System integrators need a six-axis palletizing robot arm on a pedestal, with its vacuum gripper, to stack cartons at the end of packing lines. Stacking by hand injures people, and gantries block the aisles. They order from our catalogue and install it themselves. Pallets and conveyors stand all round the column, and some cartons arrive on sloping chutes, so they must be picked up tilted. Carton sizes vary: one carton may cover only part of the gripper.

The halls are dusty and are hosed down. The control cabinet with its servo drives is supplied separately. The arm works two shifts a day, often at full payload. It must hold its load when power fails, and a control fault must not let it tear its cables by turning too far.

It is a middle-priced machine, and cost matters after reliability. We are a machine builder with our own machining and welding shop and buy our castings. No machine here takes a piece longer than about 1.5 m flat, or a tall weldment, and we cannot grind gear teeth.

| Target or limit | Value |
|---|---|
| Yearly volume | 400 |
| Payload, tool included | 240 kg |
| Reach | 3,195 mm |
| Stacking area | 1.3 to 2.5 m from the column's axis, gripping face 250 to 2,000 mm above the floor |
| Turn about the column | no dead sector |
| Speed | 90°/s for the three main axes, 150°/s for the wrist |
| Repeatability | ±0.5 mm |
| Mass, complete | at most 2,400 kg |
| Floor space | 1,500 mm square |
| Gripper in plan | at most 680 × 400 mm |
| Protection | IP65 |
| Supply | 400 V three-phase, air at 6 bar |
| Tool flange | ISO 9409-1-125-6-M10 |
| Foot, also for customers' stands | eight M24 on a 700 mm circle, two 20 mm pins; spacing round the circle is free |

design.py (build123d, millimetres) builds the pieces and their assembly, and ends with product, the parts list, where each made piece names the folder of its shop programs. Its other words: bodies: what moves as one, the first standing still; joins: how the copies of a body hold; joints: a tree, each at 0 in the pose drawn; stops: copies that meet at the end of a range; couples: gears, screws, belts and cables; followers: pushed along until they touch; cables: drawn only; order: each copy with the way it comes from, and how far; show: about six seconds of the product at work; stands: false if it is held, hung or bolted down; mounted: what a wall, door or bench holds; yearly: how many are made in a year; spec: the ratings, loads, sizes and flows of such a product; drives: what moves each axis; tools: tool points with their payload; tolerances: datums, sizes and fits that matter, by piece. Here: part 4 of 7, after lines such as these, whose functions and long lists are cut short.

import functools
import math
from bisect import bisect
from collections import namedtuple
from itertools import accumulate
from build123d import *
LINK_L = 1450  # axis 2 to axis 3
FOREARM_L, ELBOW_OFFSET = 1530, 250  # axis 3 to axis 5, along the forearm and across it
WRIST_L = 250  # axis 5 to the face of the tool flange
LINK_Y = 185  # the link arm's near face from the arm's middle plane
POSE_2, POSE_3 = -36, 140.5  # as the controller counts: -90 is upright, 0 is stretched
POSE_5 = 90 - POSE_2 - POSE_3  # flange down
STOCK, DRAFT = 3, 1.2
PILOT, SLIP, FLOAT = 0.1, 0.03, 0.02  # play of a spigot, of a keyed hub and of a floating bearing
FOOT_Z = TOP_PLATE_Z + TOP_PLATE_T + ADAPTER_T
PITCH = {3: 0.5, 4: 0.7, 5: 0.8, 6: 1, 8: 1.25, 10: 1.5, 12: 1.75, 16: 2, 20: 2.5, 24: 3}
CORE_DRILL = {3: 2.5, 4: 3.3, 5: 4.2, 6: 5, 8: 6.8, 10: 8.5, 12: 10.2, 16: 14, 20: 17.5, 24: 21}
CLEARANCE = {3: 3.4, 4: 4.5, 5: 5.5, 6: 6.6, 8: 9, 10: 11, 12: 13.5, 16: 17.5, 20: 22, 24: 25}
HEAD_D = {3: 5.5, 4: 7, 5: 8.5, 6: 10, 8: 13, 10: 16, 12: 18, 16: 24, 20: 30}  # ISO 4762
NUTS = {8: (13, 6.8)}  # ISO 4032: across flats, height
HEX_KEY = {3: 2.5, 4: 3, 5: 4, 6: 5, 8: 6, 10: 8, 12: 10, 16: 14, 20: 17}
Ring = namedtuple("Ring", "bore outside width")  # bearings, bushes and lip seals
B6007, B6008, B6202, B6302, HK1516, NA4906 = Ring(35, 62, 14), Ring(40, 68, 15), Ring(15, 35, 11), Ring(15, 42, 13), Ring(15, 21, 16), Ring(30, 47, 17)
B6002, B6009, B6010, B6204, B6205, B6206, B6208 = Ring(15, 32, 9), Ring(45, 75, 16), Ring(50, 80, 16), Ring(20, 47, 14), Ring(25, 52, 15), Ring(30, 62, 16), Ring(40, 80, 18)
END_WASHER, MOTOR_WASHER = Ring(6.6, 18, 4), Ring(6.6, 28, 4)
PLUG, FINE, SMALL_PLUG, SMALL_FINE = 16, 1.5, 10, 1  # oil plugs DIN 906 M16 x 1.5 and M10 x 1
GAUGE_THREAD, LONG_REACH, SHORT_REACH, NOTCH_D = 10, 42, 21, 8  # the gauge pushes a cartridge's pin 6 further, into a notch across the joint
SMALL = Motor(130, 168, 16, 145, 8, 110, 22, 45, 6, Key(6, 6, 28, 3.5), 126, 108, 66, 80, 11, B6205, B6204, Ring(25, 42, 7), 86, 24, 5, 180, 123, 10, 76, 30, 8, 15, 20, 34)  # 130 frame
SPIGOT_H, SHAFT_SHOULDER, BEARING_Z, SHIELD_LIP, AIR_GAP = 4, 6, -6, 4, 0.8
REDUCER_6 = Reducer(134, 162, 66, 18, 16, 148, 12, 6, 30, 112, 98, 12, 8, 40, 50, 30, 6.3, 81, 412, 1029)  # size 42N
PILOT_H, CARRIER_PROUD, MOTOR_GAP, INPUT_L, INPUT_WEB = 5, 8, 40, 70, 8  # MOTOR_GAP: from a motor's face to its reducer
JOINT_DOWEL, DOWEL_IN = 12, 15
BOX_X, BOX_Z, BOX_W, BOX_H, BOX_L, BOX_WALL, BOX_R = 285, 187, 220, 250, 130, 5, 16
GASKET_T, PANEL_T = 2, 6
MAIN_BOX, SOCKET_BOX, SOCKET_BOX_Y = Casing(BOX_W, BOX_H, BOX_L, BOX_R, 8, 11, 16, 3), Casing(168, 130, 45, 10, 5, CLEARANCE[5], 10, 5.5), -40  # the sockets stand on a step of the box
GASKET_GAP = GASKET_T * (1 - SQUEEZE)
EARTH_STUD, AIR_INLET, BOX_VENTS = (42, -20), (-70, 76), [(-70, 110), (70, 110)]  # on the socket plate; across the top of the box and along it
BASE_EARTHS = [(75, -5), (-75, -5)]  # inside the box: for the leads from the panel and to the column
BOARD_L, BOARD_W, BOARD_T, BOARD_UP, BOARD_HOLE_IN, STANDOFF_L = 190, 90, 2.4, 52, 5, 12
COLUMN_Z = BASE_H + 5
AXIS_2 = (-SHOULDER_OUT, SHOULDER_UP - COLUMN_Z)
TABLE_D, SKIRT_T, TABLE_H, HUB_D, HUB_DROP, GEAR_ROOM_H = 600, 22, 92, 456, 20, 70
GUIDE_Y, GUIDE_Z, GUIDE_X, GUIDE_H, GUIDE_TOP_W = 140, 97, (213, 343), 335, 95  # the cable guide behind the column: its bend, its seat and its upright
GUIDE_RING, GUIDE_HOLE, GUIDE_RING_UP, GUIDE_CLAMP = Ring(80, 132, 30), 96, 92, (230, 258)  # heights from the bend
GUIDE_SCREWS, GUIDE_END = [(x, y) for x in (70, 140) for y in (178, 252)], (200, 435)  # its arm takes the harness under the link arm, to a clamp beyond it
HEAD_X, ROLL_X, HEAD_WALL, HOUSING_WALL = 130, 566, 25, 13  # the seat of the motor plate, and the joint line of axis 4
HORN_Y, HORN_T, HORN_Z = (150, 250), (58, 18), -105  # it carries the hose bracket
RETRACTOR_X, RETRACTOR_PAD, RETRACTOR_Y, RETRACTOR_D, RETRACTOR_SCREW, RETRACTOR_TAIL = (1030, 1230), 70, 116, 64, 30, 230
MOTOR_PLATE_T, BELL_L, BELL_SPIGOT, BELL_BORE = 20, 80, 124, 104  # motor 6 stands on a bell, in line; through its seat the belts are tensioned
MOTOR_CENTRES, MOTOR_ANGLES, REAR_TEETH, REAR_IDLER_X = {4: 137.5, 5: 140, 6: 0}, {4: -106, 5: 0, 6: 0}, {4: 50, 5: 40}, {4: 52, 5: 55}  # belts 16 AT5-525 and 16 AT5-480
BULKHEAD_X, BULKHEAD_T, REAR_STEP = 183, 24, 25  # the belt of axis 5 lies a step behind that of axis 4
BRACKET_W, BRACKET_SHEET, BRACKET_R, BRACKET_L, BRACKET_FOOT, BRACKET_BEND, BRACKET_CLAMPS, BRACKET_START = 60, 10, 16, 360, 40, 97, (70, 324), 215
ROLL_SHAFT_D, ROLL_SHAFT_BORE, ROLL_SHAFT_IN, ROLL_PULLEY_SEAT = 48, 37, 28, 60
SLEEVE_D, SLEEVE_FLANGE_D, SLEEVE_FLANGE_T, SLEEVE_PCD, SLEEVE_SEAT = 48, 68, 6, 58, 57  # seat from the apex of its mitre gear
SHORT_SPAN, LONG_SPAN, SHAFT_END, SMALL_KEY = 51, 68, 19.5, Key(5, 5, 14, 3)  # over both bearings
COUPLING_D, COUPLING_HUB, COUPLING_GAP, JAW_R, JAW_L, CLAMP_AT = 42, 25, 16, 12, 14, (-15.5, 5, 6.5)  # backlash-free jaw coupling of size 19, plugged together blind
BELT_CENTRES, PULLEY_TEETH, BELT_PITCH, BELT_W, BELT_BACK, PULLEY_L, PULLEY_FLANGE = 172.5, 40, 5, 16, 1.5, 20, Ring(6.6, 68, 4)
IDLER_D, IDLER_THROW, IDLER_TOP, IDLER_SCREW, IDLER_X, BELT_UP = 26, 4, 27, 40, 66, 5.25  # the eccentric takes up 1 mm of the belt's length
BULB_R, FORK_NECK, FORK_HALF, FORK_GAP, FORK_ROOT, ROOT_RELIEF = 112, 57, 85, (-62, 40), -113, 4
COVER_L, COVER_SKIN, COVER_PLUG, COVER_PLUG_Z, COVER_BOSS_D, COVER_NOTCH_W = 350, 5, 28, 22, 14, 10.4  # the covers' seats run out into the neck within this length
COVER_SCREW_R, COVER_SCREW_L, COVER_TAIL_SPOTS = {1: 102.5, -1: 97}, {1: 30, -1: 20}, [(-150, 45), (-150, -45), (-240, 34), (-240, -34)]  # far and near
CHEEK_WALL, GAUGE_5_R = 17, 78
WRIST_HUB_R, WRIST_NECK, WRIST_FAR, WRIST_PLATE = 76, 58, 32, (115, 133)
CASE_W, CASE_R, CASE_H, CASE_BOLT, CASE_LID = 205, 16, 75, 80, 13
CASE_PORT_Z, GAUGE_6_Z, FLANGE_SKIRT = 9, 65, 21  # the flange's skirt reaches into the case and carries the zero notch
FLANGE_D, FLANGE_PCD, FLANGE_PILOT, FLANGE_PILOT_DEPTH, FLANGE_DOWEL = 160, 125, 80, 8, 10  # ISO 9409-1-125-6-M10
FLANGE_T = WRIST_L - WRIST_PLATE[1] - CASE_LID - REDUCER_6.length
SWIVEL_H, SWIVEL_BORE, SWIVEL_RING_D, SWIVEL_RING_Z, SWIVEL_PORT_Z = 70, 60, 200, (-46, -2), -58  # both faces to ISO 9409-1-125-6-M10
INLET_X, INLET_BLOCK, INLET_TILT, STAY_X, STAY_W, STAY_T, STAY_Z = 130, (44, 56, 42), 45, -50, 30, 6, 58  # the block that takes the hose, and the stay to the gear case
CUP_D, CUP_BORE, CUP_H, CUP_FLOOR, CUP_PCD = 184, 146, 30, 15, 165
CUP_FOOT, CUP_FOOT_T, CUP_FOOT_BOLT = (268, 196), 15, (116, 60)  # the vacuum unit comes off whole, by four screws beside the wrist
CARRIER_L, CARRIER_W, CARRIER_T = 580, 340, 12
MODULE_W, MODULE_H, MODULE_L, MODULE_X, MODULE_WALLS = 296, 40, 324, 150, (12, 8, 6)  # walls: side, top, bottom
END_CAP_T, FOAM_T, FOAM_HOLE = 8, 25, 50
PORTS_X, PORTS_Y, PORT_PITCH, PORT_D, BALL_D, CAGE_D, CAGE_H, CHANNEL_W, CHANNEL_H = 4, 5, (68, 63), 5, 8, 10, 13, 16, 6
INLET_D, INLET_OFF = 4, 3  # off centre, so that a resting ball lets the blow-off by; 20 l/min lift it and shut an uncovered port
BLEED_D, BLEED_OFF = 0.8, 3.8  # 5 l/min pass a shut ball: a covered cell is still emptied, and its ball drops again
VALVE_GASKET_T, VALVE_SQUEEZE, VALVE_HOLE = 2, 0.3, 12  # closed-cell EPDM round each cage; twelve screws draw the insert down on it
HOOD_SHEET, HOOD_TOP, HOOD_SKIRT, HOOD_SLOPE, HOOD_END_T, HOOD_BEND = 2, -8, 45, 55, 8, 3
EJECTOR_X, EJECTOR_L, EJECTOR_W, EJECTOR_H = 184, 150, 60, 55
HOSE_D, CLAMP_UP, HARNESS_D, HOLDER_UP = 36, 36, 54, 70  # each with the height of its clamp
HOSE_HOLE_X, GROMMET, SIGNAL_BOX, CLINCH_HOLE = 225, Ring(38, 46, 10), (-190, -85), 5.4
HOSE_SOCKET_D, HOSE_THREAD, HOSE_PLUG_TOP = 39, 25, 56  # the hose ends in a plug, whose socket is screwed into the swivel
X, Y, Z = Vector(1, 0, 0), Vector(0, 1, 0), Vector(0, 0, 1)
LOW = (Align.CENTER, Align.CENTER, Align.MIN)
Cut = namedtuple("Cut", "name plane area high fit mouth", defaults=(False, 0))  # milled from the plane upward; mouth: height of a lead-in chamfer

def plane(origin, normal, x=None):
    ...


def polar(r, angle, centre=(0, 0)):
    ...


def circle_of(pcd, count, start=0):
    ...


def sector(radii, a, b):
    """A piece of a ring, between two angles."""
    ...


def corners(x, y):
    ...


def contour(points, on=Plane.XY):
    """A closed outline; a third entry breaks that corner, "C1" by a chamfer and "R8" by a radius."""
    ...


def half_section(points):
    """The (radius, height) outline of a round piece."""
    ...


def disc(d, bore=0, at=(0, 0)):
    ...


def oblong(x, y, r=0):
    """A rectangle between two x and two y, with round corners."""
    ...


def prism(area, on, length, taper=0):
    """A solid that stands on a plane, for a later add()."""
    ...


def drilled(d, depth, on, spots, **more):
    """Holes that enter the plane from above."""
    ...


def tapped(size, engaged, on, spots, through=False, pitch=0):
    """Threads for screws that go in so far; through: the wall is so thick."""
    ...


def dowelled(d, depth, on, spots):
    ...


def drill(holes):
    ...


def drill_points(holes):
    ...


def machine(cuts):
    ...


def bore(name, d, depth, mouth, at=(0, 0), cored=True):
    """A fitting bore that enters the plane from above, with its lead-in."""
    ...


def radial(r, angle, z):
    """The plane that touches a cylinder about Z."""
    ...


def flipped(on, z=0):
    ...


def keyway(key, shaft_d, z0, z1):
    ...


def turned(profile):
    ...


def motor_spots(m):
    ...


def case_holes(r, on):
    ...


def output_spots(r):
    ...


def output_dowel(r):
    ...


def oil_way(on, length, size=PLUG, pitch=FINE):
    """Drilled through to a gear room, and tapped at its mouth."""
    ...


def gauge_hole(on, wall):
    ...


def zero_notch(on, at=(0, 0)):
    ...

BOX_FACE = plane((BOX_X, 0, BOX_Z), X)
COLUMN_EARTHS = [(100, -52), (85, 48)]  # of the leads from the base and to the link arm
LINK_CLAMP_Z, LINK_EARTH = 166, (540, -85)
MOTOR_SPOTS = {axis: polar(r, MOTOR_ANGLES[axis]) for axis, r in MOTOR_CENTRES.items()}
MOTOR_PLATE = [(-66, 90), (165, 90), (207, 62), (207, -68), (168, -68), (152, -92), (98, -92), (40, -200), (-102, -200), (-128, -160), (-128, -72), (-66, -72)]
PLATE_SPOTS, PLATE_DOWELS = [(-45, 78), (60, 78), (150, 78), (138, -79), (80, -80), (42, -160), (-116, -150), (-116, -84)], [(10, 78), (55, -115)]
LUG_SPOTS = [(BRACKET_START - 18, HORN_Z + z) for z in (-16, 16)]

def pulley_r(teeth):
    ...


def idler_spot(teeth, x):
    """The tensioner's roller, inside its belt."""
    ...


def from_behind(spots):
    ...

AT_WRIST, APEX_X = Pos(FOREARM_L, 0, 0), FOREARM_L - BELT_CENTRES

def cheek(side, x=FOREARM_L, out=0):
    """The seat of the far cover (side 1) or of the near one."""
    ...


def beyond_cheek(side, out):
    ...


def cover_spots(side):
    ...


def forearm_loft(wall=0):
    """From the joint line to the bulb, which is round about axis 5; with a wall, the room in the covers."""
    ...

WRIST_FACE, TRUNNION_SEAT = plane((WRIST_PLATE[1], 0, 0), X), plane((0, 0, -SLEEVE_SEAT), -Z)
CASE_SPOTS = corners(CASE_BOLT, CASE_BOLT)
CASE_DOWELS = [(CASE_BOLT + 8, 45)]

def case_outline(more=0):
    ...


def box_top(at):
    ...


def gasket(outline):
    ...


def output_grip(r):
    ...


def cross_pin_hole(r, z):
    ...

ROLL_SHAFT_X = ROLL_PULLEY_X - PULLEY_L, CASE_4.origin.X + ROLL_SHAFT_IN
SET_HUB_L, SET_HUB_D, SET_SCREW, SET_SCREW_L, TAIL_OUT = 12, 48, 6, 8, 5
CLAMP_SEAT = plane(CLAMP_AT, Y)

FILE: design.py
def clamp_thread():
    return drilled(CORE_DRILL[5], 16, CLAMP_SEAT.offset(-CLAMP_AT[1] - 1), [(0, 0)], thread=5, pitch=PITCH[5], thread_depth=15)


def jaw_hub(hole):
    with BuildPart() as part:
        extrude(disc(COUPLING_D, hole), COUPLING_HUB)
        for angle in (30, 150, 270):
            extrude(Plane.XY.offset(COUPLING_HUB) * sector((JAW_R, COUPLING_D / 2), angle - 15, angle + 15), JAW_L)
    return part.part


def make_coupling_hub():
    with BuildPart() as part:
        add(jaw_hub(B6002.bore))
        drill(cross_pin_hole(COUPLING_D / 2, COUPLING_HUB / 2))
    return part.part


def make_motor_coupling_hub():
    """Slit opposite its keyway, and drawn shut by a screw."""
    r, ring = COUPLING_D / 2, 2 * CLAMP_AT[2]
    with BuildPart() as part:
        add(jaw_hub(SMALL.shaft_d))
        keyway(SMALL.key, SMALL.shaft_d, 0, COUPLING_HUB)
        extrude(oblong((-r, 0), (-1, 1)), ring, mode=Mode.SUBTRACT)
        extrude(Plane.XY.offset(ring) * oblong((-r - 1, 0), (-r - 1, r + 1)), 1, mode=Mode.SUBTRACT)
        drill(drilled(9.5, r, CLAMP_SEAT.offset(r), [(0, 0)]))
        drill(drilled(CLEARANCE[5], CLAMP_AT[1], CLAMP_SEAT, [(0, 0)]) + clamp_thread())
    return part.part


def make_coupling_spider():
    """Its legs are a little wider than the gaps between the jaws."""
    with BuildPart() as part:
        extrude(disc(2 * JAW_R - 0.6, 8), COUPLING_GAP)
        for angle in range(0, 360, 60):
            extrude(Plane.XY.offset(COUPLING_GAP - JAW_L) * sector((JAW_R - 1, COUPLING_D / 2), angle - 15.5, angle + 15.5), 2 * JAW_L - COUPLING_GAP)
    return part.part


# ---------------------------------------------------------------- Belt drives
PULLEY_DISC = [(PULLEY_FLANGE.bore / 2, 0), (PULLEY_FLANGE.outside / 2, 0, "C0.5"), (PULLEY_FLANGE.outside / 2, PULLEY_FLANGE.width, "C1"), (6.8, PULLEY_FLANGE.width), (PULLEY_FLANGE.bore / 2, PULLEY_FLANGE.width - 3.5)]
WRIST_MOTOR_X, MOTOR_HUB_END, RIM_T = HEAD_X - MOTOR_PLATE_T, SMALL.shaft_l + 0.5, 1.5
SET_SEAT = radial(SET_HUB_D / 2, 90, PULLEY_L + SET_HUB_L / 2)


def pulley(teeth, hole, key, rim, top, hubs=(), holes=()):
    """Flanged at rim and toothed from there to top; hubs: (diameter, from, to)."""
    r = pulley_r(teeth)
    with BuildPart() as part:
        with BuildSketch(Plane.XY.offset(rim + RIM_T)):
            Circle(r)
            with PolarLocations(r, teeth):
                SlotOverall(4.3, 3.2, mode=Mode.SUBTRACT)
        extrude(amount=top - rim - RIM_T)
        for d, low, high in ((2 * round(r + 3), rim, rim + RIM_T), *hubs):
            extrude(Plane.XY.offset(low) * disc(d), high - low)
        box = part.part.bounding_box()
        extrude(Plane.XY.offset(box.min.Z) * disc(hole), box.size.Z, mode=Mode.SUBTRACT)
        keyway(key, hole, box.min.Z, box.max.Z)
        if holes:
            drill(holes)
    return part.part


def make_pulley():
    return pulley(PULLEY_TEETH, B6002.bore, SMALL_KEY, 1, PULLEY_L, [(20, 0, 1)])


def make_roll_pulley():
    return pulley(REAR_TEETH[4], ROLL_PULLEY_SEAT + PILOT, SMALL_KEY, 0, PULLEY_L)


def set_thread():
    return drilled(CORE_DRILL[SET_SCREW], 11, SET_SEAT, [(0, 0)], thread=SET_SCREW, pitch=PITCH[SET_SCREW], thread_depth=10)


def make_tube_pulley():
    return pulley(REAR_TEETH[5], NA4906.bore + SLIP, SMALL_KEY, 0, PULLEY_L, [(35, PULLEY_L - REAR_STEP, 0), (SET_HUB_D, PULLEY_L, PULLEY_L + SET_HUB_L)], set_thread())


def motor_pulley(axis):
    """Its flange guides the other edge of the belt; the origin is on the motor's face."""
    rim = ROLL_SHAFT_X[0] - REAR_STEP * (axis == 5) - 1 - WRIST_MOTOR_X
    top = rim + PULLEY_L
    recess = drilled(MOTOR_WASHER.outside + 2, top - MOTOR_HUB_END, Plane.XY.offset(top), [(0, 0)]) if top > MOTOR_HUB_END else ()
    return pulley(REAR_TEETH[axis], SMALL.shaft_d, SMALL.key, rim, top, [(40, SHAFT_SHOULDER, max(MOTOR_HUB_END, rim))], recess)


def make_pulley_flange():
    return turned(PULLEY_DISC)


def wrapped(wheels):
    """The outline of a band round wheels (x, y, radius), given counter-clockwise."""
    pairs = list(zip(wheels, wheels[1:] + wheels[:1]))
    normals = [math.degrees(math.atan2(b[1] - a[1], b[0] - a[0]) - math.acos((a[2] - b[2]) / math.dist(a[:2], b[:2]))) for a, b in pairs]
    edges = []
    for (a, b), onto, off in zip(pairs, normals[-1:] + normals[:-1], normals):
        edges += [Edge.make_three_point_arc(*[polar(a[2], onto + (off - onto) % 360 * f, a) for f in (0, 0.5, 1)]), Edge.make_line(polar(a[2], off, a), polar(b[2], off, b))]
    return Face(Wire(edges))


def belt(teeth, centres, idler_x):  # its teeth are left off
    wheels = [(0, 0, pulley_r(teeth)), (centres, 0, pulley_r(teeth)), (*idler_spot(teeth, idler_x), IDLER_D / 2)]
    with BuildPart() as part:
        extrude(wrapped([(x, y, r + BELT_BACK) for x, y, r in wheels]), BELT_W)
        extrude(wrapped(wheels), BELT_W, mode=Mode.SUBTRACT)
    return part.part


def make_tensioner_hub():
    """It turns about its screw, off centre, and the screw clamps it."""
    with BuildPart() as part:
        Cylinder(8, IDLER_TOP, align=LOW)
        with BuildSketch(Plane.XY.offset(IDLER_TOP - 4)):
            RegularPolygon(12, 6, major_radius=False)
        extrude(amount=4)
        drill(drilled(CLEARANCE[6], IDLER_TOP, Plane.XY.offset(IDLER_TOP), [(-IDLER_THROW, 0)], sink=13.6))
    return part.part


def spacer_thread(length):
    return tapped(6, IDLER_SCREW - IDLER_TOP, Plane.XY.offset(length), [(0, 0)])


def tensioner_spacer(length):
    with BuildPart() as part:
        with BuildSketch():
            RegularPolygon(8.5, 6, major_radius=False)
        extrude(amount=length)
        Cylinder(3, 12, align=(Align.CENTER, Align.CENTER, Align.MAX))
        drill(spacer_thread(length))
    return part.part


def make_tensioner_roller():
    return plain_ring(Ring(16.1, IDLER_D, BELT_W + 2))


# ---------------------------------------------------------------- Motor plate and bell; z points to the wrist
def motor_plate_outline():
    return contour([(*p, "R10") for p in MOTOR_PLATE])


def motor_plate_cuts():
    return [bore("spigot", BELL_SPIGOT if axis == 6 else SMALL.spigot_d, MOTOR_PLATE_T + 0.5, flipped(Plane.XY), (y, -z), False) for axis, (y, z) in MOTOR_SPOTS.items()]


def motor_plate_holes():
    face = flipped(Plane.XY)
    return [*drilled(CLEARANCE[8], MOTOR_PLATE_T + 1, face, from_behind(PLATE_SPOTS)), *dowelled(8, MOTOR_PLATE_T + 1, face, from_behind(PLATE_DOWELS)),
            *tapped(SMALL.screw, MOTOR_PLATE_T, face, from_behind([(y + u, z + v) for y, z in MOTOR_SPOTS.values() for u, v in motor_spots(SMALL)]), True)]


def make_motor_plate():
    with BuildPart() as part:
        extrude(motor_plate_outline(), MOTOR_PLATE_T)
        machine(motor_plate_cuts())
        drill(motor_plate_holes())
    return part.part


def bell_section():
    with BuildSketch() as sketch:
        RectangleRounded(SMALL.side, SMALL.side, 14)
        Circle(BELL_BORE / 2, mode=Mode.SUBTRACT)
        with Locations(*motor_spots(SMALL)):
            Circle(CLEARANCE[SMALL.screw] / 2, mode=Mode.SUBTRACT)
    return sketch.face()


def bell_cuts():
    return [bore("motor spigot", SMALL.spigot_d, SPIGOT_H + 2, flipped(Plane.XY)), Cut("spigot", Plane.XY.offset(BELL_L), disc(SMALL.corner_d + 12, BELL_SPIGOT - PILOT), SPIGOT_H, True)]


def make_motor_bell():
    with BuildPart() as part:
        extrude(bell_section(), BELL_L + SPIGOT_H)
        machine(bell_cuts())
    return part.part


# ---------------------------------------------------------------- Wrist covers; each stands on z = 0, with axis 5 at the origin
@functools.cache
def cover_dome(side, wall=0):
    """The part of the forearm's skin that lies beyond a cheek."""
    with BuildPart() as part:
        add(forearm_loft(wall))
        add(beyond_cheek(side, GASKET_GAP), mode=Mode.INTERSECT)
    return cheek(side, out=GASKET_GAP).location.inverse() * part.solid()


def foot_of(dome):
    return -dome.faces().filter_by(GeomType.PLANE).sort_by(Axis.Z)[0]


def outward(area, x, y):
    """At a screw, with its +x toward the cover's edge."""
    return area.rotate(Axis.Z, math.degrees(math.atan2(y, x)) if math.hypot(x, y) < BULB_R else math.copysign(90, y)).moved(Pos(x, y))

@functools.cache
def cover_room(side):
    boss = oblong((-COVER_BOSS_D / 2, 30), (-COVER_BOSS_D / 2, COVER_BOSS_D / 2), COVER_BOSS_D / 2 - 1)
    with BuildPart() as part:
        add(cover_dome(side, COVER_SKIN))
        for spot in cover_spots(side):
            extrude(outward(boss, *spot), 90, taper=-DRAFT, mode=Mode.SUBTRACT)
        if side < 0:
            extrude(Plane.XY.offset(COVER_PLUG_Z - COVER_SKIN) * oblong((GAUGE_5_R - 24, BULB_R + 10), (-24, 24), 22), 30, taper=-3, mode=Mode.SUBTRACT)
    return part.solids().sort_by(SortBy.VOLUME)[-1]


def cover_grip(side):
    return COVER_SCREW_L[side] - 10


def cheek_cover_cuts(side):
    """A notch for each screw's head; the near cover has a way to the zeroing cartridge."""
    seat, notch = Plane.XY.offset(COVER_PLUG_Z), oblong((1 - COVER_NOTCH_W / 2, 24), (-COVER_NOTCH_W / 2, COVER_NOTCH_W / 2), 5.1)
    plug = [Cut("seat of the plug", seat, disc(COVER_PLUG + 8, at=(GAUGE_5_R, 0)), 20), Cut("hole for the plug", seat.offset(-COVER_SKIN - 1), disc(COVER_PLUG, at=(GAUGE_5_R, 0)), COVER_SKIN + 1)]
    return [Cut("screw seat", Plane.XY.offset(cover_grip(side)), outward(notch, *spot), 50) for spot in cover_spots(side)] + plug * (side < 0)


def cheek_cover_holes(side):
    return drilled(CLEARANCE[4], cover_grip(side) + 1, Plane.XY.offset(cover_grip(side)), cover_spots(side))


def cheek_cover(side):
    with BuildPart() as part:
        add(cover_dome(side))
        add(cover_room(side), mode=Mode.SUBTRACT)
        machine(cheek_cover_cuts(side))
        drill(cheek_cover_holes(side))
    return part.part


def make_cheek_cover():
    return cheek_cover(-1)


def make_deep_cheek_cover():
    return cheek_cover(1)


def cheek_gasket_outline(side):
    with BuildSketch() as sketch:
        add(foot_of(cover_dome(side)))
        add(foot_of(cover_room(side)), mode=Mode.SUBTRACT)
        with Locations(*cover_spots(side)):
            Circle(CLEARANCE[4] / 2, mode=Mode.SUBTRACT)
    return sketch.face()


def make_cheek_gasket():
    return gasket(cheek_gasket_outline(-1))


def make_far_cheek_gasket():
    return gasket(cheek_gasket_outline(1))


def make_cover_plug():
    r = COVER_PLUG / 2
    return turned([(0, 2), (r + 3, 2, "R1.5"), (r + 3, 0), (r + 0.2, 0), (r + 0.2, -COVER_SKIN - 2, "C1"), (r - 3, -COVER_SKIN - 2), (r - 3, 0), (0, 0)])


# ================================================================ Axis 6; z points to the flange
CASE_6 = Plane.XY.offset(CASE_LID)
CASE_SIDE = Plane((0, -CASE_W / 2, CASE_H / 2), x_dir=X, z_dir=-Y)
CASE_SIDE_HOLES = [(-58, 0), (58, 0)]
GAUGE_6 = radial(CASE_W / 2, 90, GAUGE_6_Z)
CASE_STAY = plane((-STAY_X, CASE_W / 2, WRIST_L - WRIST_PLATE[1] - STAY_Z), Y)
CASE_PORTS = [h for angle in (0, 180) for h in oil_way(radial(CASE_W / 2, angle, CASE_PORT_Z), (CASE_W - REDUCER_6.body_d) / 2 + 10, SMALL_PLUG, SMALL_FINE)]


def gear_case_cuts():
    r, seat = REDUCER_6, CASE_6.offset(REDUCER_6.spigot)
    return [Cut("room for the reducer", seat, disc(r.flange_d + 4), CASE_H - seat.origin.Z, False, CASE_H - seat.origin.Z), bore("reducer spigot", r.body_d, r.spigot + 2, seat, cored=False),
            Cut("pilot", Plane.XY.offset(-0.5), disc(SLEEVE_FLANGE_D), CASE_LID - 1.5, True)]


def gear_case_holes():
    back = plane((0, 0, 0), -Z)
    return [*case_holes(REDUCER_6, CASE_6), *tapped(10, 17, back, CASE_SPOTS), *dowelled(8, 10, back, [(x, -y) for x, y in CASE_DOWELS]),
            *tapped(10, 8, CASE_SIDE, [(0, 0)]), *tapped(16, 12, CASE_SIDE, CASE_SIDE_HOLES), *gauge_hole(GAUGE_6, (CASE_W - REDUCER_6.flange_d) / 2), *CASE_PORTS, *tapped(8, 10, CASE_STAY, [(0, 0)])]


def make_gear_case():
    with BuildPart() as part:
        extrude(case_outline(), CASE_H)
        machine(gear_case_cuts())
        drill(gear_case_holes())
        drill_points(CASE_PORTS)
    return part.part


TOOL_FLANGE = [(0, PILOT_H + 1), (REDUCER_6.pilot_d / 2, PILOT_H + 1), (REDUCER_6.pilot_d / 2, 0, "C1"), (REDUCER_6.body_d / 2 + 2, 0), (REDUCER_6.body_d / 2 + 2, -FLANGE_SKIRT, "C1"),
               (FLANGE_D / 2, -FLANGE_SKIRT, "C1"), (FLANGE_D / 2, FLANGE_T, "C1"),
               (FLANGE_PILOT / 2, FLANGE_T, "C1"), (FLANGE_PILOT / 2, FLANGE_T - FLANGE_PILOT_DEPTH), (0, FLANGE_T - FLANGE_PILOT_DEPTH)]
TOOL_SPOTS, TOOL_DOWEL = circle_of(FLANGE_PCD, 6), [polar(FLANGE_PCD / 2, 90)]


def tool_threads():
    return [h._replace(depth=FLANGE_T + 1) for h in tapped(10, 15, Plane.XY.offset(FLANGE_T), TOOL_SPOTS)]


def tool_flange_holes():
    face, r = Plane.XY.offset(FLANGE_T), REDUCER_6
    return [*drilled(CLEARANCE[r.out_screw], FLANGE_T + 1, face, output_spots(r)), *dowelled(FLANGE_DOWEL, 12, face, TOOL_DOWEL), *dowelled(8, DOWEL_IN + 2, plane((0, 0, 0), -Z), output_dowel(r)),
            *zero_notch(radial(FLANGE_D / 2, 90, GAUGE_6_Z - CASE_LID - r.length))]


def tool_flange_counterbores():
    return drilled(14, FLANGE_T - output_grip(REDUCER_6), Plane.XY.offset(FLANGE_T), output_spots(REDUCER_6))


def make_tool_flange():
    with BuildPart() as part:
        revolve(half_section(TOOL_FLANGE), Axis.Z)
        drill(tool_threads() + tool_flange_holes())
        drill(tool_flange_counterbores())
    return part.part


# ================================================================ Hose guides
def bracket_arm():
    """The outer face of the hose bracket's long leg; x runs along it from the bend."""
    along, out, r = polar(1, BRACKET_BEND), polar(1, BRACKET_BEND - 90), BRACKET_R + BRACKET_SHEET
    return Plane((out[0] * r, 0, r + out[1] * r), x_dir=(along[0], 0, along[1]), z_dir=(out[0], 0, out[1]))


def hose_bracket_holes():
    return drilled(CLEARANCE[8], BRACKET_SHEET + 1, Plane.XY.offset(BRACKET_SHEET), [(y - BRACKET_START, z - HORN_Z) for y, z in LUG_SPOTS]) + tapped(10, BRACKET_SHEET, bracket_arm(), [(x, 0) for x in BRACKET_CLAMPS], True)


def bent(legs, bends, radius, thick):
    """The section of a bent strip: it starts at the origin along +x, underside down, and bends upward."""
    at, heading, under, over = Vector(0, 0), 0, [], []
    for leg, bend in zip(legs, [*bends, 0]):
        way, up = Vector(*polar(1, heading)), Vector(*polar(1, heading + 90))
        under.append(Edge.make_line(at, at + way * leg))
        over.append(Edge.make_line(at + up * thick, at + way * leg + up * thick))
        at += way * leg
        if bend:
            centre = at + up * (radius + thick)
            for side, r in ((under, radius + thick), (over, radius)):
                side.append(Edge.make_three_point_arc(*[centre + Vector(*polar(r, heading - 90 + bend * f)) for f in (0, 0.5, 1)]))
            heading += bend
            at = centre + Vector(*polar(radius + thick, heading - 90))
    return Face(Wire([*under, *over, Edge.make_line((0, 0), (0, thick)), Edge.make_line(at, at + up * thick)]))


def make_hose_bracket():
    with BuildPart() as part:
        extrude(Plane.XZ * bent([BRACKET_FOOT, BRACKET_L], [BRACKET_BEND], BRACKET_R, BRACKET_SHEET).moved(Pos(-BRACKET_FOOT, 0)), BRACKET_W / 2, both=True)
        drill(hose_bracket_holes())
    return part.part


GUIDE = plane((0, GUIDE_Y, GUIDE_Z), Z, -Y)  # the cable guide on the column; its bend starts at the origin
GUIDE_UPRIGHT = plane((BRACKET_R + BRACKET_SHEET, 0, BRACKET_R + BRACKET_SHEET), -X, Z)  # its outer face, looking into the sheet
GUIDE_EYE = (GUIDE_RING_UP, sum(GUIDE_X) / 2)
GUIDE_SPOTS = [(GUIDE_Y - y, x) for x, y in GUIDE_SCREWS]
GUIDE_HOLDERS = [plane(GUIDE_UPRIGHT.from_local_coords(GUIDE_CLAMP), X, Z), plane((GUIDE_Y - GUIDE_END[1], GUIDE_END[0], BRACKET_SHEET), Z, (*polar(1, -140), 0))]


def guide_foot():
    (near, far), end, side = GUIDE_X, GUIDE_Y - GUIDE_END[1] - 25, GUIDE_END[0]
    return contour([(0, near), (0, far), (-40, far, "R40"), (end, side + 30, "R20"), (end, side - 30, "R20"), (-132, side - 30, "R20"), (-132, 50, "R12"), (-18, 50, "R12"), (-18, near, "R8")])


def guide_upright():
    near, far = GUIDE_X
    with BuildSketch() as sketch:
        add(contour([(0, near), (0, far), (GUIDE_RING_UP + 45, far, "R40"), (GUIDE_RING_UP + 90, near + GUIDE_TOP_W, "R40"), (GUIDE_H, near + GUIDE_TOP_W, "R45"), (GUIDE_H, near, "R20")]))
        add(disc(GUIDE_HOLE, at=GUIDE_EYE), mode=Mode.SUBTRACT)
    return sketch.face()


def guide_holes():
    return drilled(CLEARANCE[10], BRACKET_SHEET + 1, Plane.XY.offset(BRACKET_SHEET), GUIDE_SPOTS) + [h for on in GUIDE_HOLDERS for h in tapped(10, BRACKET_SHEET, on, [(0, 0)], True)]


def make_cable_guide():
    with BuildPart() as part:
        extrude(guide_foot(), BRACKET_SHEET)
        revolve(Plane.YZ * oblong(GUIDE_X, (0, BRACKET_SHEET)), Axis((0, 0, BRACKET_R + BRACKET_SHEET), -Y), 90)
        extrude(GUIDE_UPRIGHT * guide_upright(), BRACKET_SHEET)
        drill(guide_holes())
    return part.part


def make_guide_ring():
    """A thick grommet, on which the harness slides."""
    hole, r, seat, lip = GUIDE_RING.bore / 2, GUIDE_RING.outside / 2, GUIDE_HOLE / 2, GUIDE_RING.width - BRACKET_SHEET - 4
    return turned([(hole, lip, "R10"), (r, lip, "R12"), (r, 0), (seat + 0.4, 0), (seat + 0.4, -BRACKET_SHEET), (seat + 2, -BRACKET_SHEET), (seat, -BRACKET_SHEET - 4), (hole, -BRACKET_SHEET - 4, "R4")])


def conduit_holder(d, up):
    with BuildPart() as part:
        revolve(half_section([(0, -10), (5, -10), (5, 0), (12, 0), (12, up - d / 2 - 2), (0, up - d / 2 - 2)]), Axis.Z)
        extrude(plane((0, 0, up), X) * disc(d + 18), 15, both=True)
        extrude(plane((0, 0, up), X) * disc(d + 2), 15, both=True, mode=Mode.SUBTRACT)
    return part.part


def make_hose_retractor():
    """A spring in a ribbed sheath that takes up the hose's slack; its origin is on the forearm's axis."""
    (x0, x1), r, neck = RETRACTOR_X, RETRACTOR_D / 2, HOSE_D / 2 + 5
    tail, ribs = ([p for x in range(a + 25, b - 45, 25) for p in ((r - 5, x), (r, x + 6), (r, x + 14), (r - 5, x + 20))] for a, b in ((x0 - RETRACTOR_TAIL, x0), (x0, x1)))
    sheath = [(HOSE_D / 2 + 1, x0 - RETRACTOR_TAIL), (r - 4, x0 - RETRACTOR_TAIL), *tail, (neck, x0 - 18), (neck, x0 + 18), *ribs, (neck, x1 - 18), (neck, x1 + 18), (r, x1 + 22), (r, x1 + 55, "C5"), (HOSE_D / 2 + 1, x1 + 55)]
    with BuildPart() as part:
        add(plane((0, RETRACTOR_Y, 0), X) * turned(sheath))
        for x in RETRACTOR_X:
            foot = plane((x, RETRACTOR_PAD, 0), Y)
            extrude(foot * oblong((-15, 15), (-RETRACTOR_SCREW - 8, RETRACTOR_SCREW + 8), 5), 6)
            extrude(foot * oblong((-15, 15), (-8, 8)), RETRACTOR_Y - RETRACTOR_PAD - neck + 3)
            drill(drilled(CLEARANCE[6], 6, foot.offset(6), [(0, RETRACTOR_SCREW), (0, -RETRACTOR_SCREW)]))
    return part.part


# ================================================================ Gripper
CUP = [(0, 6), ((FLANGE_PILOT - PILOT) / 2, 6, "C1"), ((FLANGE_PILOT - PILOT) / 2, 0), (CUP_D / 2, 0, "C3"), (CUP_D / 2, -CUP_H, "C1"), (CUP_BORE / 2, -CUP_H, "C1"), (CUP_BORE / 2, -CUP_FLOOR), (0, -CUP_FLOOR)]
CUP_SPOTS, CUP_DOWELS = circle_of(CUP_PCD, 6), circle_of(CUP_PCD, 2, 90)
MODULE_SPOTS = [(x, y) for x in (-115, 0, 115) for y in (-125, 125)]
PORTS = [((i - (PORTS_X - 1) / 2) * PORT_PITCH[0], (j - (PORTS_Y - 1) / 2) * PORT_PITCH[1]) for i in range(PORTS_X) for j in range(PORTS_Y)]
CAP_SPOTS = corners(MODULE_W / 2 - MODULE_WALLS[0] / 2, 10)
SUCTION_D, EJECTOR_SPOTS, END_SPOTS = 16, [(0, s * (EJECTOR_L / 2 + 8)) for s in (1, -1)], (-120, 0, 120)
EJECTOR_AIR, EJECTOR_PLUG = (-16, -EJECTOR_L / 2 - 8, 34), (0, 40, EJECTOR_H)
CARRIER_Z = -SWIVEL_H - CUP_H - CUP_FOOT_T - CARRIER_T
UNIT_SPOTS, UNIT_DOWELS = corners(*CUP_FOOT_BOLT), circle_of(2 * CUP_FOOT_BOLT[0], 2)
HOSE_INLET = plane((INLET_X, 0, SWIVEL_RING_Z[1] + INLET_BLOCK[2] / 2), (0, *polar(1, 90 - INLET_TILT))).offset(4)
STAY_FACE = plane((STAY_X, CASE_W / 2 + STAY_T, STAY_Z), Y)
INSERT_SPOTS = [((i - (PORTS_X - 2) / 2) * PORT_PITCH[0], (j - (PORTS_Y - 2) / 2) * PORT_PITCH[1]) for i in range(PORTS_X - 1) for j in range(PORTS_Y - 1)]


def cup_holes():
    rim = plane((0, 0, -CUP_H), -Z)
    return drilled(CLEARANCE[10], CUP_FLOOR + 1, Plane.XY, TOOL_SPOTS) + dowelled(FLANGE_DOWEL, 10, Plane.XY, TOOL_DOWEL) + tapped(8, 18, rim, CUP_SPOTS) + dowelled(8, 12, rim, CUP_DOWELS)


def make_gripper_adapter():
    with BuildPart() as part:
        revolve(half_section(CUP), Axis.Z)
        drill(cup_holes())
    return part.part


def cup_foot_outline():
    with BuildSketch() as sketch:
        RectangleRounded(*CUP_FOOT, 15)
        Circle(CUP_BORE / 2 - 1, mode=Mode.SUBTRACT)
    return sketch.face()


def cup_foot_holes():
    top, through = Plane.XY.offset(CUP_FOOT_T), CUP_FOOT_T + 1
    return drilled(CLEARANCE[8], through, plane((0, 0, 0), -Z), CUP_SPOTS, sink=18.4) + dowelled(8, through, top, CUP_DOWELS + UNIT_DOWELS) + drilled(CLEARANCE[10], through, top, UNIT_SPOTS)


def make_adapter_foot():
    with BuildPart() as part:
        extrude(cup_foot_outline(), CUP_FOOT_T)
        drill(cup_foot_holes())
    return part.part


def make_swivel_rotor():
    """It lies between flange and adapter, whose screws pass through it."""
    pilot, under = FLANGE_PILOT / 2, plane((0, 0, -SWIVEL_H), -Z)
    with BuildPart() as part:
        revolve(half_section([(SWIVEL_BORE / 2, 6), (pilot - PILOT / 2, 6, "C1"), (pilot - PILOT / 2, 0), (FLANGE_D / 2, 0, "C1"), (FLANGE_D / 2, -SWIVEL_H, "C1"), (pilot, -SWIVEL_H, "C1"),
                              (pilot, FLANGE_PILOT_DEPTH - SWIVEL_H), (SWIVEL_BORE / 2, FLANGE_PILOT_DEPTH - SWIVEL_H)]), Axis.Z)
        drill(drilled(CLEARANCE[10], SWIVEL_H, Plane.XY, TOOL_SPOTS) + dowelled(FLANGE_DOWEL, 11, Plane.XY, TOOL_DOWEL) + dowelled(FLANGE_DOWEL, 11, under, [(x, -y) for x, y in TOOL_DOWEL]))
    return part.part


def inlet_thread():
    return tapped(HOSE_THREAD, 10, HOSE_INLET, [(0, 0)], pitch=FINE)


def make_swivel_stator():
    """The ring that stands still, with the block for the hose and the stay."""
    (low, top), (long, wide, high), r = SWIVEL_RING_Z, INLET_BLOCK, SWIVEL_RING_D / 2
    stay = (STAY_X - STAY_W / 2, STAY_X + STAY_W / 2)
    with BuildPart() as part:
        extrude(Plane.XY.offset(top) * oblong((INLET_X - long / 2, INLET_X + long / 2), (-wide / 2, wide / 2), 4), high)
        extrude(Plane.XY.offset(top) * oblong((FLANGE_D / 2 + 3, INLET_X), (-wide / 2 + 4, wide / 2 - 12)), high / 2)
        split(bisect_by=HOSE_INLET, keep=Keep.BOTTOM)
        extrude(Plane.XY.offset(top) * oblong(stay, (FLANGE_D / 2 - 2, CASE_W / 2 + STAY_T)), STAY_T)
        extrude(Plane.XY.offset(top) * oblong(stay, (CASE_W / 2, CASE_W / 2 + STAY_T)), STAY_Z + 10 - top)
        revolve(half_section([(FLANGE_D / 2 + 0.5, low), (r, low, "C2"), (r, top), (FLANGE_D / 2 + 0.5, top)]), Axis.Z)
        drill(inlet_thread() + drilled(CLEARANCE[8], STAY_T, STAY_FACE, [(0, 0)]))
    return part.part


def make_hose_coupling():
    """A socket, with the keyed plug on the tool's hose."""
    r, stud = HOSE_SOCKET_D / 2, HOSE_THREAD / 2
    return turned([(0, -10), (stud, -10, "C1"), (stud, 0), (r, 0, "C1"), (r, 18), (r - 2, 18), (r - 2, 21), (r, 21), (r, 42, "C0.5"), (r - 1, 42), (r - 1, HOSE_PLUG_TOP), (0, HOSE_PLUG_TOP)])


def carrier_outline():
    with BuildSketch() as sketch:
        RectangleRounded(CARRIER_L, CARRIER_W, 3)
        Circle(CUP_BORE / 2 - 8, mode=Mode.SUBTRACT)
    return sketch.face()


def carrier_holes():
    top = Plane.XY.offset(CARRIER_T)
    holes = tapped(10, CARRIER_T, top, UNIT_SPOTS, True) + dowelled(8, CARRIER_T + 1, top, UNIT_DOWELS)
    for s in (1, -1):
        holes += drilled(CLEARANCE[6], CARRIER_T + 1, top, [(s * MODULE_X + x, y) for x, y in MODULE_SPOTS]) + drilled(SUCTION_D + 1, CARRIER_T + 1, top, [(s * EJECTOR_X, 0)])
        holes += tapped(5, CARRIER_T, top, [(s * EJECTOR_X, y) for _, y in EJECTOR_SPOTS], True) + tapped(5, 12, plane((s * CARRIER_L / 2, 0, CARRIER_T / 2), X * s), [(y, 0) for y in END_SPOTS])
    return holes


def make_carrier_plate():
    with BuildPart() as part:
        extrude(carrier_outline(), CARRIER_T)
        drill(carrier_holes())
    return part.part


def module_outline():
    return oblong((-MODULE_W / 2, MODULE_W / 2), (-MODULE_H / 2, MODULE_H / 2), 2)


def module_section():
    side, top, bottom = MODULE_WALLS
    with BuildSketch() as sketch:
        add(module_outline())
        add(oblong((side - MODULE_W / 2, MODULE_W / 2 - side), (bottom - MODULE_H / 2, MODULE_H / 2 - top), 0.5), mode=Mode.SUBTRACT)
    return sketch.face()


def module_holes():
    top = Plane.XY.offset(MODULE_H / 2)
    holes = drilled(INLET_D, MODULE_WALLS[2] + 1, plane((INLET_OFF, 0, -MODULE_H / 2), -Z), PORTS) + tapped(6, MODULE_WALLS[1], top, MODULE_SPOTS, True) + drilled(SUCTION_D, MODULE_WALLS[1] + 1, top, [(EJECTOR_X - MODULE_X, 0)])
    holes += drilled(CLEARANCE[5], MODULE_WALLS[2] + 1, flipped(top, -MODULE_H), INSERT_SPOTS, sink=11.2)
    return holes + [h for s in (1, -1) for h in tapped(5, 12, plane((0, s * MODULE_L / 2, 0), Y * s), CAP_SPOTS)]


def make_vacuum_housing():
    with BuildPart() as part:
        extrude(Plane.XZ * module_section(), MODULE_L / 2, both=True)
        drill(module_holes())
    return part.part


def end_cap_holes():
    return drilled(CLEARANCE[5], END_CAP_T + 1, Plane.XY.offset(END_CAP_T), CAP_SPOTS, sink=11.2)


def make_end_cap():
    with BuildPart() as part:
        extrude(module_outline(), END_CAP_T)
        drill(end_cap_holes())
    return part.part


INSERT_W, INSERT_L, INSERT_H = MODULE_W - 2 * MODULE_WALLS[0] - 1, MODULE_L - 0.4, MODULE_H - MODULE_WALLS[1] - MODULE_WALLS[2] - VALVE_GASKET_T - 0.2
VALVE_GAP = VALVE_GASKET_T * (1 - VALVE_SQUEEZE)


def insert_cuts():
    with BuildSketch() as channels:
        with GridLocations(PORT_PITCH[0], 0, PORTS_X, 1):
            SlotCenterToCenter((PORTS_Y - 1) * PORT_PITCH[1], CHANNEL_W, rotation=90)
        SlotCenterToCenter((PORTS_X - 1) * PORT_PITCH[0], CHANNEL_W)
    return [Cut("vacuum channels", Plane.XY.offset(INSERT_H - CHANNEL_H), channels.face(), CHANNEL_H)]


def insert_holes():
    under = plane((0, 0, 0), -Z)
    bleeds = drilled(BLEED_D, INSERT_H - CHANNEL_H - CAGE_H + 0.5, plane((BLEED_OFF, 0, INSERT_H - CHANNEL_H), Z), PORTS)
    return drilled(CAGE_D, CAGE_H, under, PORTS), drilled(PORT_D, INSERT_H - CHANNEL_H + 1, under, PORTS) + tapped(5, 13, under, INSERT_SPOTS) + bleeds


def make_channel_insert():
    with BuildPart() as part:
        Box(INSERT_W, INSERT_L, INSERT_H, align=LOW)
        machine(insert_cuts())
        for holes in insert_holes():
            drill(holes)
    return part.part


def valve_gasket_outline():
    with BuildSketch() as sketch:
        RectangleRounded(INSERT_W, INSERT_L, 2)
        with Locations(*PORTS):
            Circle(VALVE_HOLE / 2, mode=Mode.SUBTRACT)
        with Locations(*INSERT_SPOTS):
            Circle(CLEARANCE[5] / 2, mode=Mode.SUBTRACT)
    return sketch.face()


def make_valve_gasket():
    with BuildPart() as part:
        extrude(valve_gasket_outline(), VALVE_GASKET_T)
    return part.part


def foam_outline():
    with BuildSketch() as sketch:
        RectangleRounded(MODULE_W, MODULE_L + 2 * END_CAP_T, 4)
        with Locations(*PORTS):
            Circle(FOAM_HOLE / 2, mode=Mode.SUBTRACT)
    return sketch.face()


def make_foam_pad():
    with BuildPart() as part:
        extrude(foam_outline(), FOAM_T)
    return part.part


def make_ejector():
    with BuildPart() as part:
        extrude(oblong((-EJECTOR_W / 2, EJECTOR_W / 2), (-EJECTOR_L / 2, EJECTOR_L / 2), 6), EJECTOR_H)
        extrude(oblong((-12, 12), (-EJECTOR_L / 2 - 15, EJECTOR_L / 2 + 15), 5), 6)
        extrude(disc(SUCTION_D - 0.1), -CARRIER_T - 6)
        extrude(plane((0, EJECTOR_L / 2, 34), Y) * disc(32), 2)
        extrude(plane(EJECTOR_AIR, Y) * disc(15), 10)
        drill(drilled(CLEARANCE[5], 6, Plane.XY.offset(6), EJECTOR_SPOTS) + drilled(13, 40, plane((0, 0, -CARRIER_T - 6), -Z), [(0, 0)]))
    return part.part


HOOD_H, HOOD_HALF = HOOD_TOP - CARRIER_Z, CARRIER_W / 2 + HOOD_SHEET
HOOD_KNEE = HOOD_HALF - (HOOD_H - HOOD_SKIRT) / math.tan(math.radians(HOOD_SLOPE))
HOOD_L, HOOD_BENDS = CARRIER_L + 2 * HOOD_END_T, (HOOD_SLOPE, 90 - HOOD_SLOPE)
SETBACKS = [(HOOD_BEND + HOOD_SHEET) * math.tan(math.radians(a / 2)) for a in HOOD_BENDS]
HOOD_LEGS = (HOOD_KNEE - SETBACKS[0], (HOOD_H - HOOD_SKIRT) / math.sin(math.radians(HOOD_SLOPE)) - sum(SETBACKS), HOOD_SKIRT - SETBACKS[1])
HOOD_SCREW_X, HOOD_TOP_SCREWS, HOOD_SKIRT_SCREW = (CARRIER_L + HOOD_END_T) / 2, (25, 90), 24
SIGNAL_SPOTS = [(SIGNAL_BOX[0] + s * 36, SIGNAL_BOX[1]) for s in (1, -1)]
HOOD_NOTCHES = [(0, SWIVEL_RING_D + 6), (HOSE_HOLE_X, GROMMET.outside), (-HOSE_HOLE_X, GROMMET.outside)]


def hood_holes():
    """The hood's half lies upside down: x runs from the joint to the skirt, y along the gripper."""
    top, skirt = plane((0, 0, 0), -Z), plane((HOOD_HALF, 0, HOOD_H - HOOD_SKIRT_SCREW), X)
    return (drilled(CLEARANCE[4], HOOD_SHEET + 1, top, [(x, s * HOOD_SCREW_X) for x in HOOD_TOP_SCREWS for s in (1, -1)]) + drilled(CLEARANCE[4], HOOD_SHEET + 1, skirt, [(s * HOOD_SCREW_X, 0) for s in (1, -1)])
            + drilled(CLINCH_HOLE, HOOD_SHEET + 1, top, [(-y, x) for x, y in SIGNAL_SPOTS]))


def make_hood_half():
    with BuildPart() as part:
        extrude(Plane.XZ * bent(HOOD_LEGS, HOOD_BENDS, HOOD_BEND, HOOD_SHEET), HOOD_L / 2 + 3, both=True)
        for y, d in HOOD_NOTCHES:
            extrude(disc(d, at=(0, y)), HOOD_SHEET, mode=Mode.SUBTRACT)
        drill(hood_holes())
    return part.part


def hood_end_outline():
    top, half = HOOD_H - HOOD_SHEET, HOOD_HALF - HOOD_SHEET
    knee, skirt = HOOD_KNEE - HOOD_SHEET * math.tan(math.radians(HOOD_BENDS[0] / 2)) - 0.5, HOOD_SKIRT - HOOD_SHEET * math.tan(math.radians(HOOD_BENDS[1] / 2)) - 0.7
    return contour([(-half, 0), (half, 0), (half, skirt, "R6"), (knee, top, "R6"), (-knee, top, "R6"), (-half, skirt, "R6")])


def hood_end_holes():
    holes = drilled(CLEARANCE[5], HOOD_END_T + 1, Plane.XY.offset(HOOD_END_T), [(y, CARRIER_T / 2) for y in END_SPOTS])
    for s in (1, -1):
        holes += tapped(4, 8, plane((0, HOOD_H - HOOD_SHEET, HOOD_END_T / 2), Y), [(s * y, 0) for y in HOOD_TOP_SCREWS]) + tapped(4, 8, plane((s * (HOOD_HALF - HOOD_SHEET), HOOD_SKIRT_SCREW, HOOD_END_T / 2), X * s), [(0, 0)])
    return holes


def make_hood_end():
    with BuildPart() as part:
        extrude(hood_end_outline(), HOOD_END_T)
        drill(hood_end_holes())
    return part.part


def make_grommet():
    r, hole, lip = GROMMET.outside / 2, GROMMET.bore / 2, (GROMMET.width - HOOD_SHEET) / 2
    return turned([(hole, lip), (r + 5, lip, "R2"), (r + 5, 0), (r, 0), (r, -HOOD_SHEET), (r + 5, -HOOD_SHEET), (r + 5, -HOOD_SHEET - lip, "R2"), (hole, -HOOD_SHEET - lip)])


def make_signal_box():
    with BuildPart() as part:
        extrude(oblong((-30, 30), (-25, 25), 8), 68)
        fillet(part.edges().group_by(Axis.Z)[-1], 7)
        extrude(oblong((-43, 43), (-10, 10), 5), 6)
        extrude(plane((0, 25, 40), Y) * disc(16), 10)
        drill(drilled(CLEARANCE[4], 6, Plane.XY.offset(6), [(36, 0), (-36, 0)]))
    return part.part


# ================================================================ Standard parts
def hex_socket(across_flats, top, depth):
    with BuildSketch() as sketch:
        RegularPolygon(across_flats / 2, 6, major_radius=False)
    add(prism(sketch.face(), Plane.XY.offset(top - depth), depth), mode=Mode.SUBTRACT)


def cap_screw(d, length):
    with BuildPart() as part:
        revolve(half_section([(0, -length), (d / 2, -length, "C0.5"), (d / 2, 0), (HEAD_D[d] / 2, 0), (HEAD_D[d] / 2, d, f"C{d / 10}"), (0, d)]), Axis.Z)
        hex_socket(HEX_KEY[d], d, 0.55 * d)
    return part.part


def sunk_screw(d, length):
    with BuildPart() as part:
        revolve(half_section([(0, -length), (d / 2, -length, "C0.5"), (d / 2, -0.62 * d), (1.12 * d, 0), (0, 0)]), Axis.Z)
        hex_socket({5: 3, 6: 4, 8: 5}[d], 0, 0.4 * d)
    return part.part


def button_screw(d, length):
    with BuildPart() as part:
        revolve(half_section([(0, -length), (d / 2, -length, "C0.5"), (d / 2, 0), (0.95 * d, 0), (0.95 * d, 0.08 * d), (0.86 * d, 0.22 * d), (0.39 * d, 0.55 * d), (0, 0.55 * d)]), Axis.Z)
        hex_socket(2.5, 0.55 * d, 0.33 * d)
    return part.part


def make_clinch_nut():
    return turned([(2, -0.9), (CLINCH_HOLE / 2, -0.9), (CLINCH_HOLE / 2, 0), (3.95, 0), (3.95, 2), (2, 2)])


def end_washer(w):
    return turned([(w.bore / 2, 0), (w.outside / 2, 0, "C0.5"), (w.outside / 2, w.width, "C1"), (6.8, w.width), (w.bore / 2, w.width - 3.5)])


def anchor_bolt(d, length):
    with BuildPart() as part:
        with BuildSketch():
            RegularPolygon(18, 6, major_radius=False)
        extrude(amount=15)
        revolve(half_section([(0, -length), (d / 2, -length, "C0.6"), (d / 2, 0), (0, 0)]), Axis.Z)
    return part.part


def hex_nut(d):
    across_flats, height = NUTS[d]
    with BuildPart() as part:
        with BuildSketch():
            RegularPolygon(across_flats / 2, 6, major_radius=False)
            Circle(d / 2, mode=Mode.SUBTRACT)
        extrude(amount=height)
    return part.part


def dowel(d, length):
    return turned([(0, 0), (d / 2, 0, "C0.5"), (d / 2, length, "C0.5"), (0, length)])


def diamond_pin(d):
    """Its head bears on two lands only, so it clocks a joint and leaves the centring to the pilot."""
    with BuildPart() as part:
        head, neck = (d - PILOT) / 2, DOWEL_IN - 1
        revolve(half_section([(0, 0), (d / 2, 0, "C0.5"), (d / 2, neck), (head, neck), (head, 2 * DOWEL_IN, "C0.5"), (0, 2 * DOWEL_IN)]), Axis.Z)
        for s in (1, -1):
            flank = [(s * x * d, y * d) for x, y in ((0.15, 0.5), (0.35, 0), (0.15, -0.5), (1, -0.5), (1, 0.5))]
            extrude(contour(flank, Plane.XY.offset(neck)), DOWEL_IN + 1, mode=Mode.SUBTRACT)
    return part.part


def plain_ring(r):
    return turned([(r.bore / 2, 0), (r.outside / 2, 0), (r.outside / 2, r.width), (r.bore / 2, r.width)])


def race_d(b):
    return b.bore + 0.32 * (b.outside - b.bore)


def inner_ring(b):
    return plain_ring(Ring(b.bore, race_d(b), b.width))


def outer_ring(b):
    return turned([(race_d(b) / 2 + 0.3, 0), (b.outside / 2, 0, "C0.3"), (b.outside / 2, b.width, "C0.3"), (race_d(b) / 2 + 0.3, b.width)])


def lip_seal(s):
    inner, outer = s.bore / 2, s.outside / 2
    return turned([(inner, 0.5), (inner + 1.5, 0), (inner + 2, s.width - 2), (outer - 1.5, s.width - 2), (outer - 1.5, 0), (outer, 0), (outer, s.width), (inner + 0.6, s.width)])


def parallel_key(key):
    with BuildPart() as part:
        with BuildSketch():
            SlotOverall(key.length, key.w)
        extrude(amount=key.h)
    return part.part


def headless_screw(size, length):
    with BuildPart() as part:
        Cylinder(size / 2, length, align=(Align.CENTER, Align.CENTER, Align.MAX))
        hex_socket(size / 2, 0, 0.6 * min(length, size))
    return part.part


def zero_cartridge(reach):
    """With its cap on and its pin drawn back."""
    pin = [(0, -reach), (2, 2 - reach), (2, 6 - reach), (4, 6 - reach), (4, -8)]
    return turned([*pin, (GAUGE_THREAD / 2, -8), (GAUGE_THREAD / 2, 0.2), (9, 0.2), (9, 7), (7, 7), (7, 16, "R2"), (0, 16)])


def make_valve_ball():
    with BuildPart() as part:
        Sphere(BALL_D / 2)
    return part.part


BASE = Pos(0, 0, FOOT_Z)
COLUMN = BASE * Pos(0, 0, COLUMN_Z)
LINK = COLUMN * plane((AXIS_2[0], LINK_Y, AXIS_2[1]), Y, -X).location * Rot(0, 0, -POSE_2)
ELBOW = LINK * Pos(LINK_L, 0, -LINK_Y) * Rot(0, 0, -POSE_3)
FOREARM = ELBOW * Pos(0, ELBOW_OFFSET, 0)
FORK = FOREARM * Pos(FOREARM_L, 0, 0)
WRIST = FORK * Rot(0, 0, -POSE_5)
GEAR_CASE = WRIST * WRIST_FACE.location
FLANGE = GEAR_CASE * Pos(0, 0, CASE_LID + REDUCER_6.length)
GRIPPER = FLANGE * Pos(0, 0, FLANGE_T) * Rot(0, 180, 0)
BOX = BASE * BOX_FACE.location
PANEL = BOX * Pos(0, 0, BOX_L + 2 * GASKET_GAP)
PANEL_FACE = PANEL * Pos(0, 0, PANEL_T)
BOARD = PANEL_FACE * Pos(0, BOARD_UP, -STANDOFF_L) * Rot(0, 180, 0)
SOCKET_PLATE = PANEL_FACE * Pos(0, SOCKET_BOX_Y, SOCKET_BOX.length + 2 * GASKET_GAP)
SOCKET_FACE, INLET = SOCKET_PLATE * Pos(0, 0, PANEL_T), BOX * Pos(0, 0, GASKET_GAP) * box_top(AIR_INLET).location
HOSE_BRACKET = FOREARM * plane((HEAD_X, BRACKET_START, HORN_Z), -X).location
CABLE_GUIDE = COLUMN * GUIDE.location
SHAFTS = FOREARM * plane((APEX_X, 0, 0), -X, Z).location
FLOOR, OVER = Location(), Rot(180, 0, 0)
PANEL_LUGS = SOCKET_FACE * Pos(*EARTH_STUD) * Rot(0, 0, -90), SOCKET_PLATE * Pos(*EARTH_STUD) * OVER * Rot(0, 0, 135)
BASE_LUGS = [BOX * Pos(*at) * Rot(0, 0, -90) for at in BASE_EARTHS]
COLUMN_LUGS = [COLUMN * Pos(*at, TABLE_H) * Rot(0, 0, 180) for at in COLUMN_EARTHS]
LINK_LUG = LINK * Pos(*LINK_EARTH, LINK_CLAMP_Z) * Rot(0, 0, 180)


def point(frame, *xyz):
    return (frame * Pos(*xyz)).position


def heading(frame, way):
    return (point(frame, *way) - frame.position).normalized()


def listed(v):
    return [round(c, 5) for c in v]


def lifted(frame, z, turn=0):
    return frame * Pos(0, 0, z) * Rot(0, 0, turn)


def spread(frame, spots, z=0, over=False):
    """Frames at spots of a face; over: they look the other way."""
    return [frame * Pos(*p, z) * (OVER if over else FLOOR) for p in spots]


def mouths(frame, holes):
    return [frame * plane(h.at, -h.along).location for h in holes]


def meshing(frame, gear, other, other_gear):
    """The frame, turned so that its teeth stand between those of the other wheel."""
    axis, line = heading(frame, Z), other.position - frame.position
    line -= axis * line.dot(axis)
    lead = (-line).get_signed_angle(heading(other, X), axis)
    return lifted(frame, 0, heading(frame, X).get_signed_angle(line, axis) + (180 - lead * other_gear.teeth) / gear.teeth)
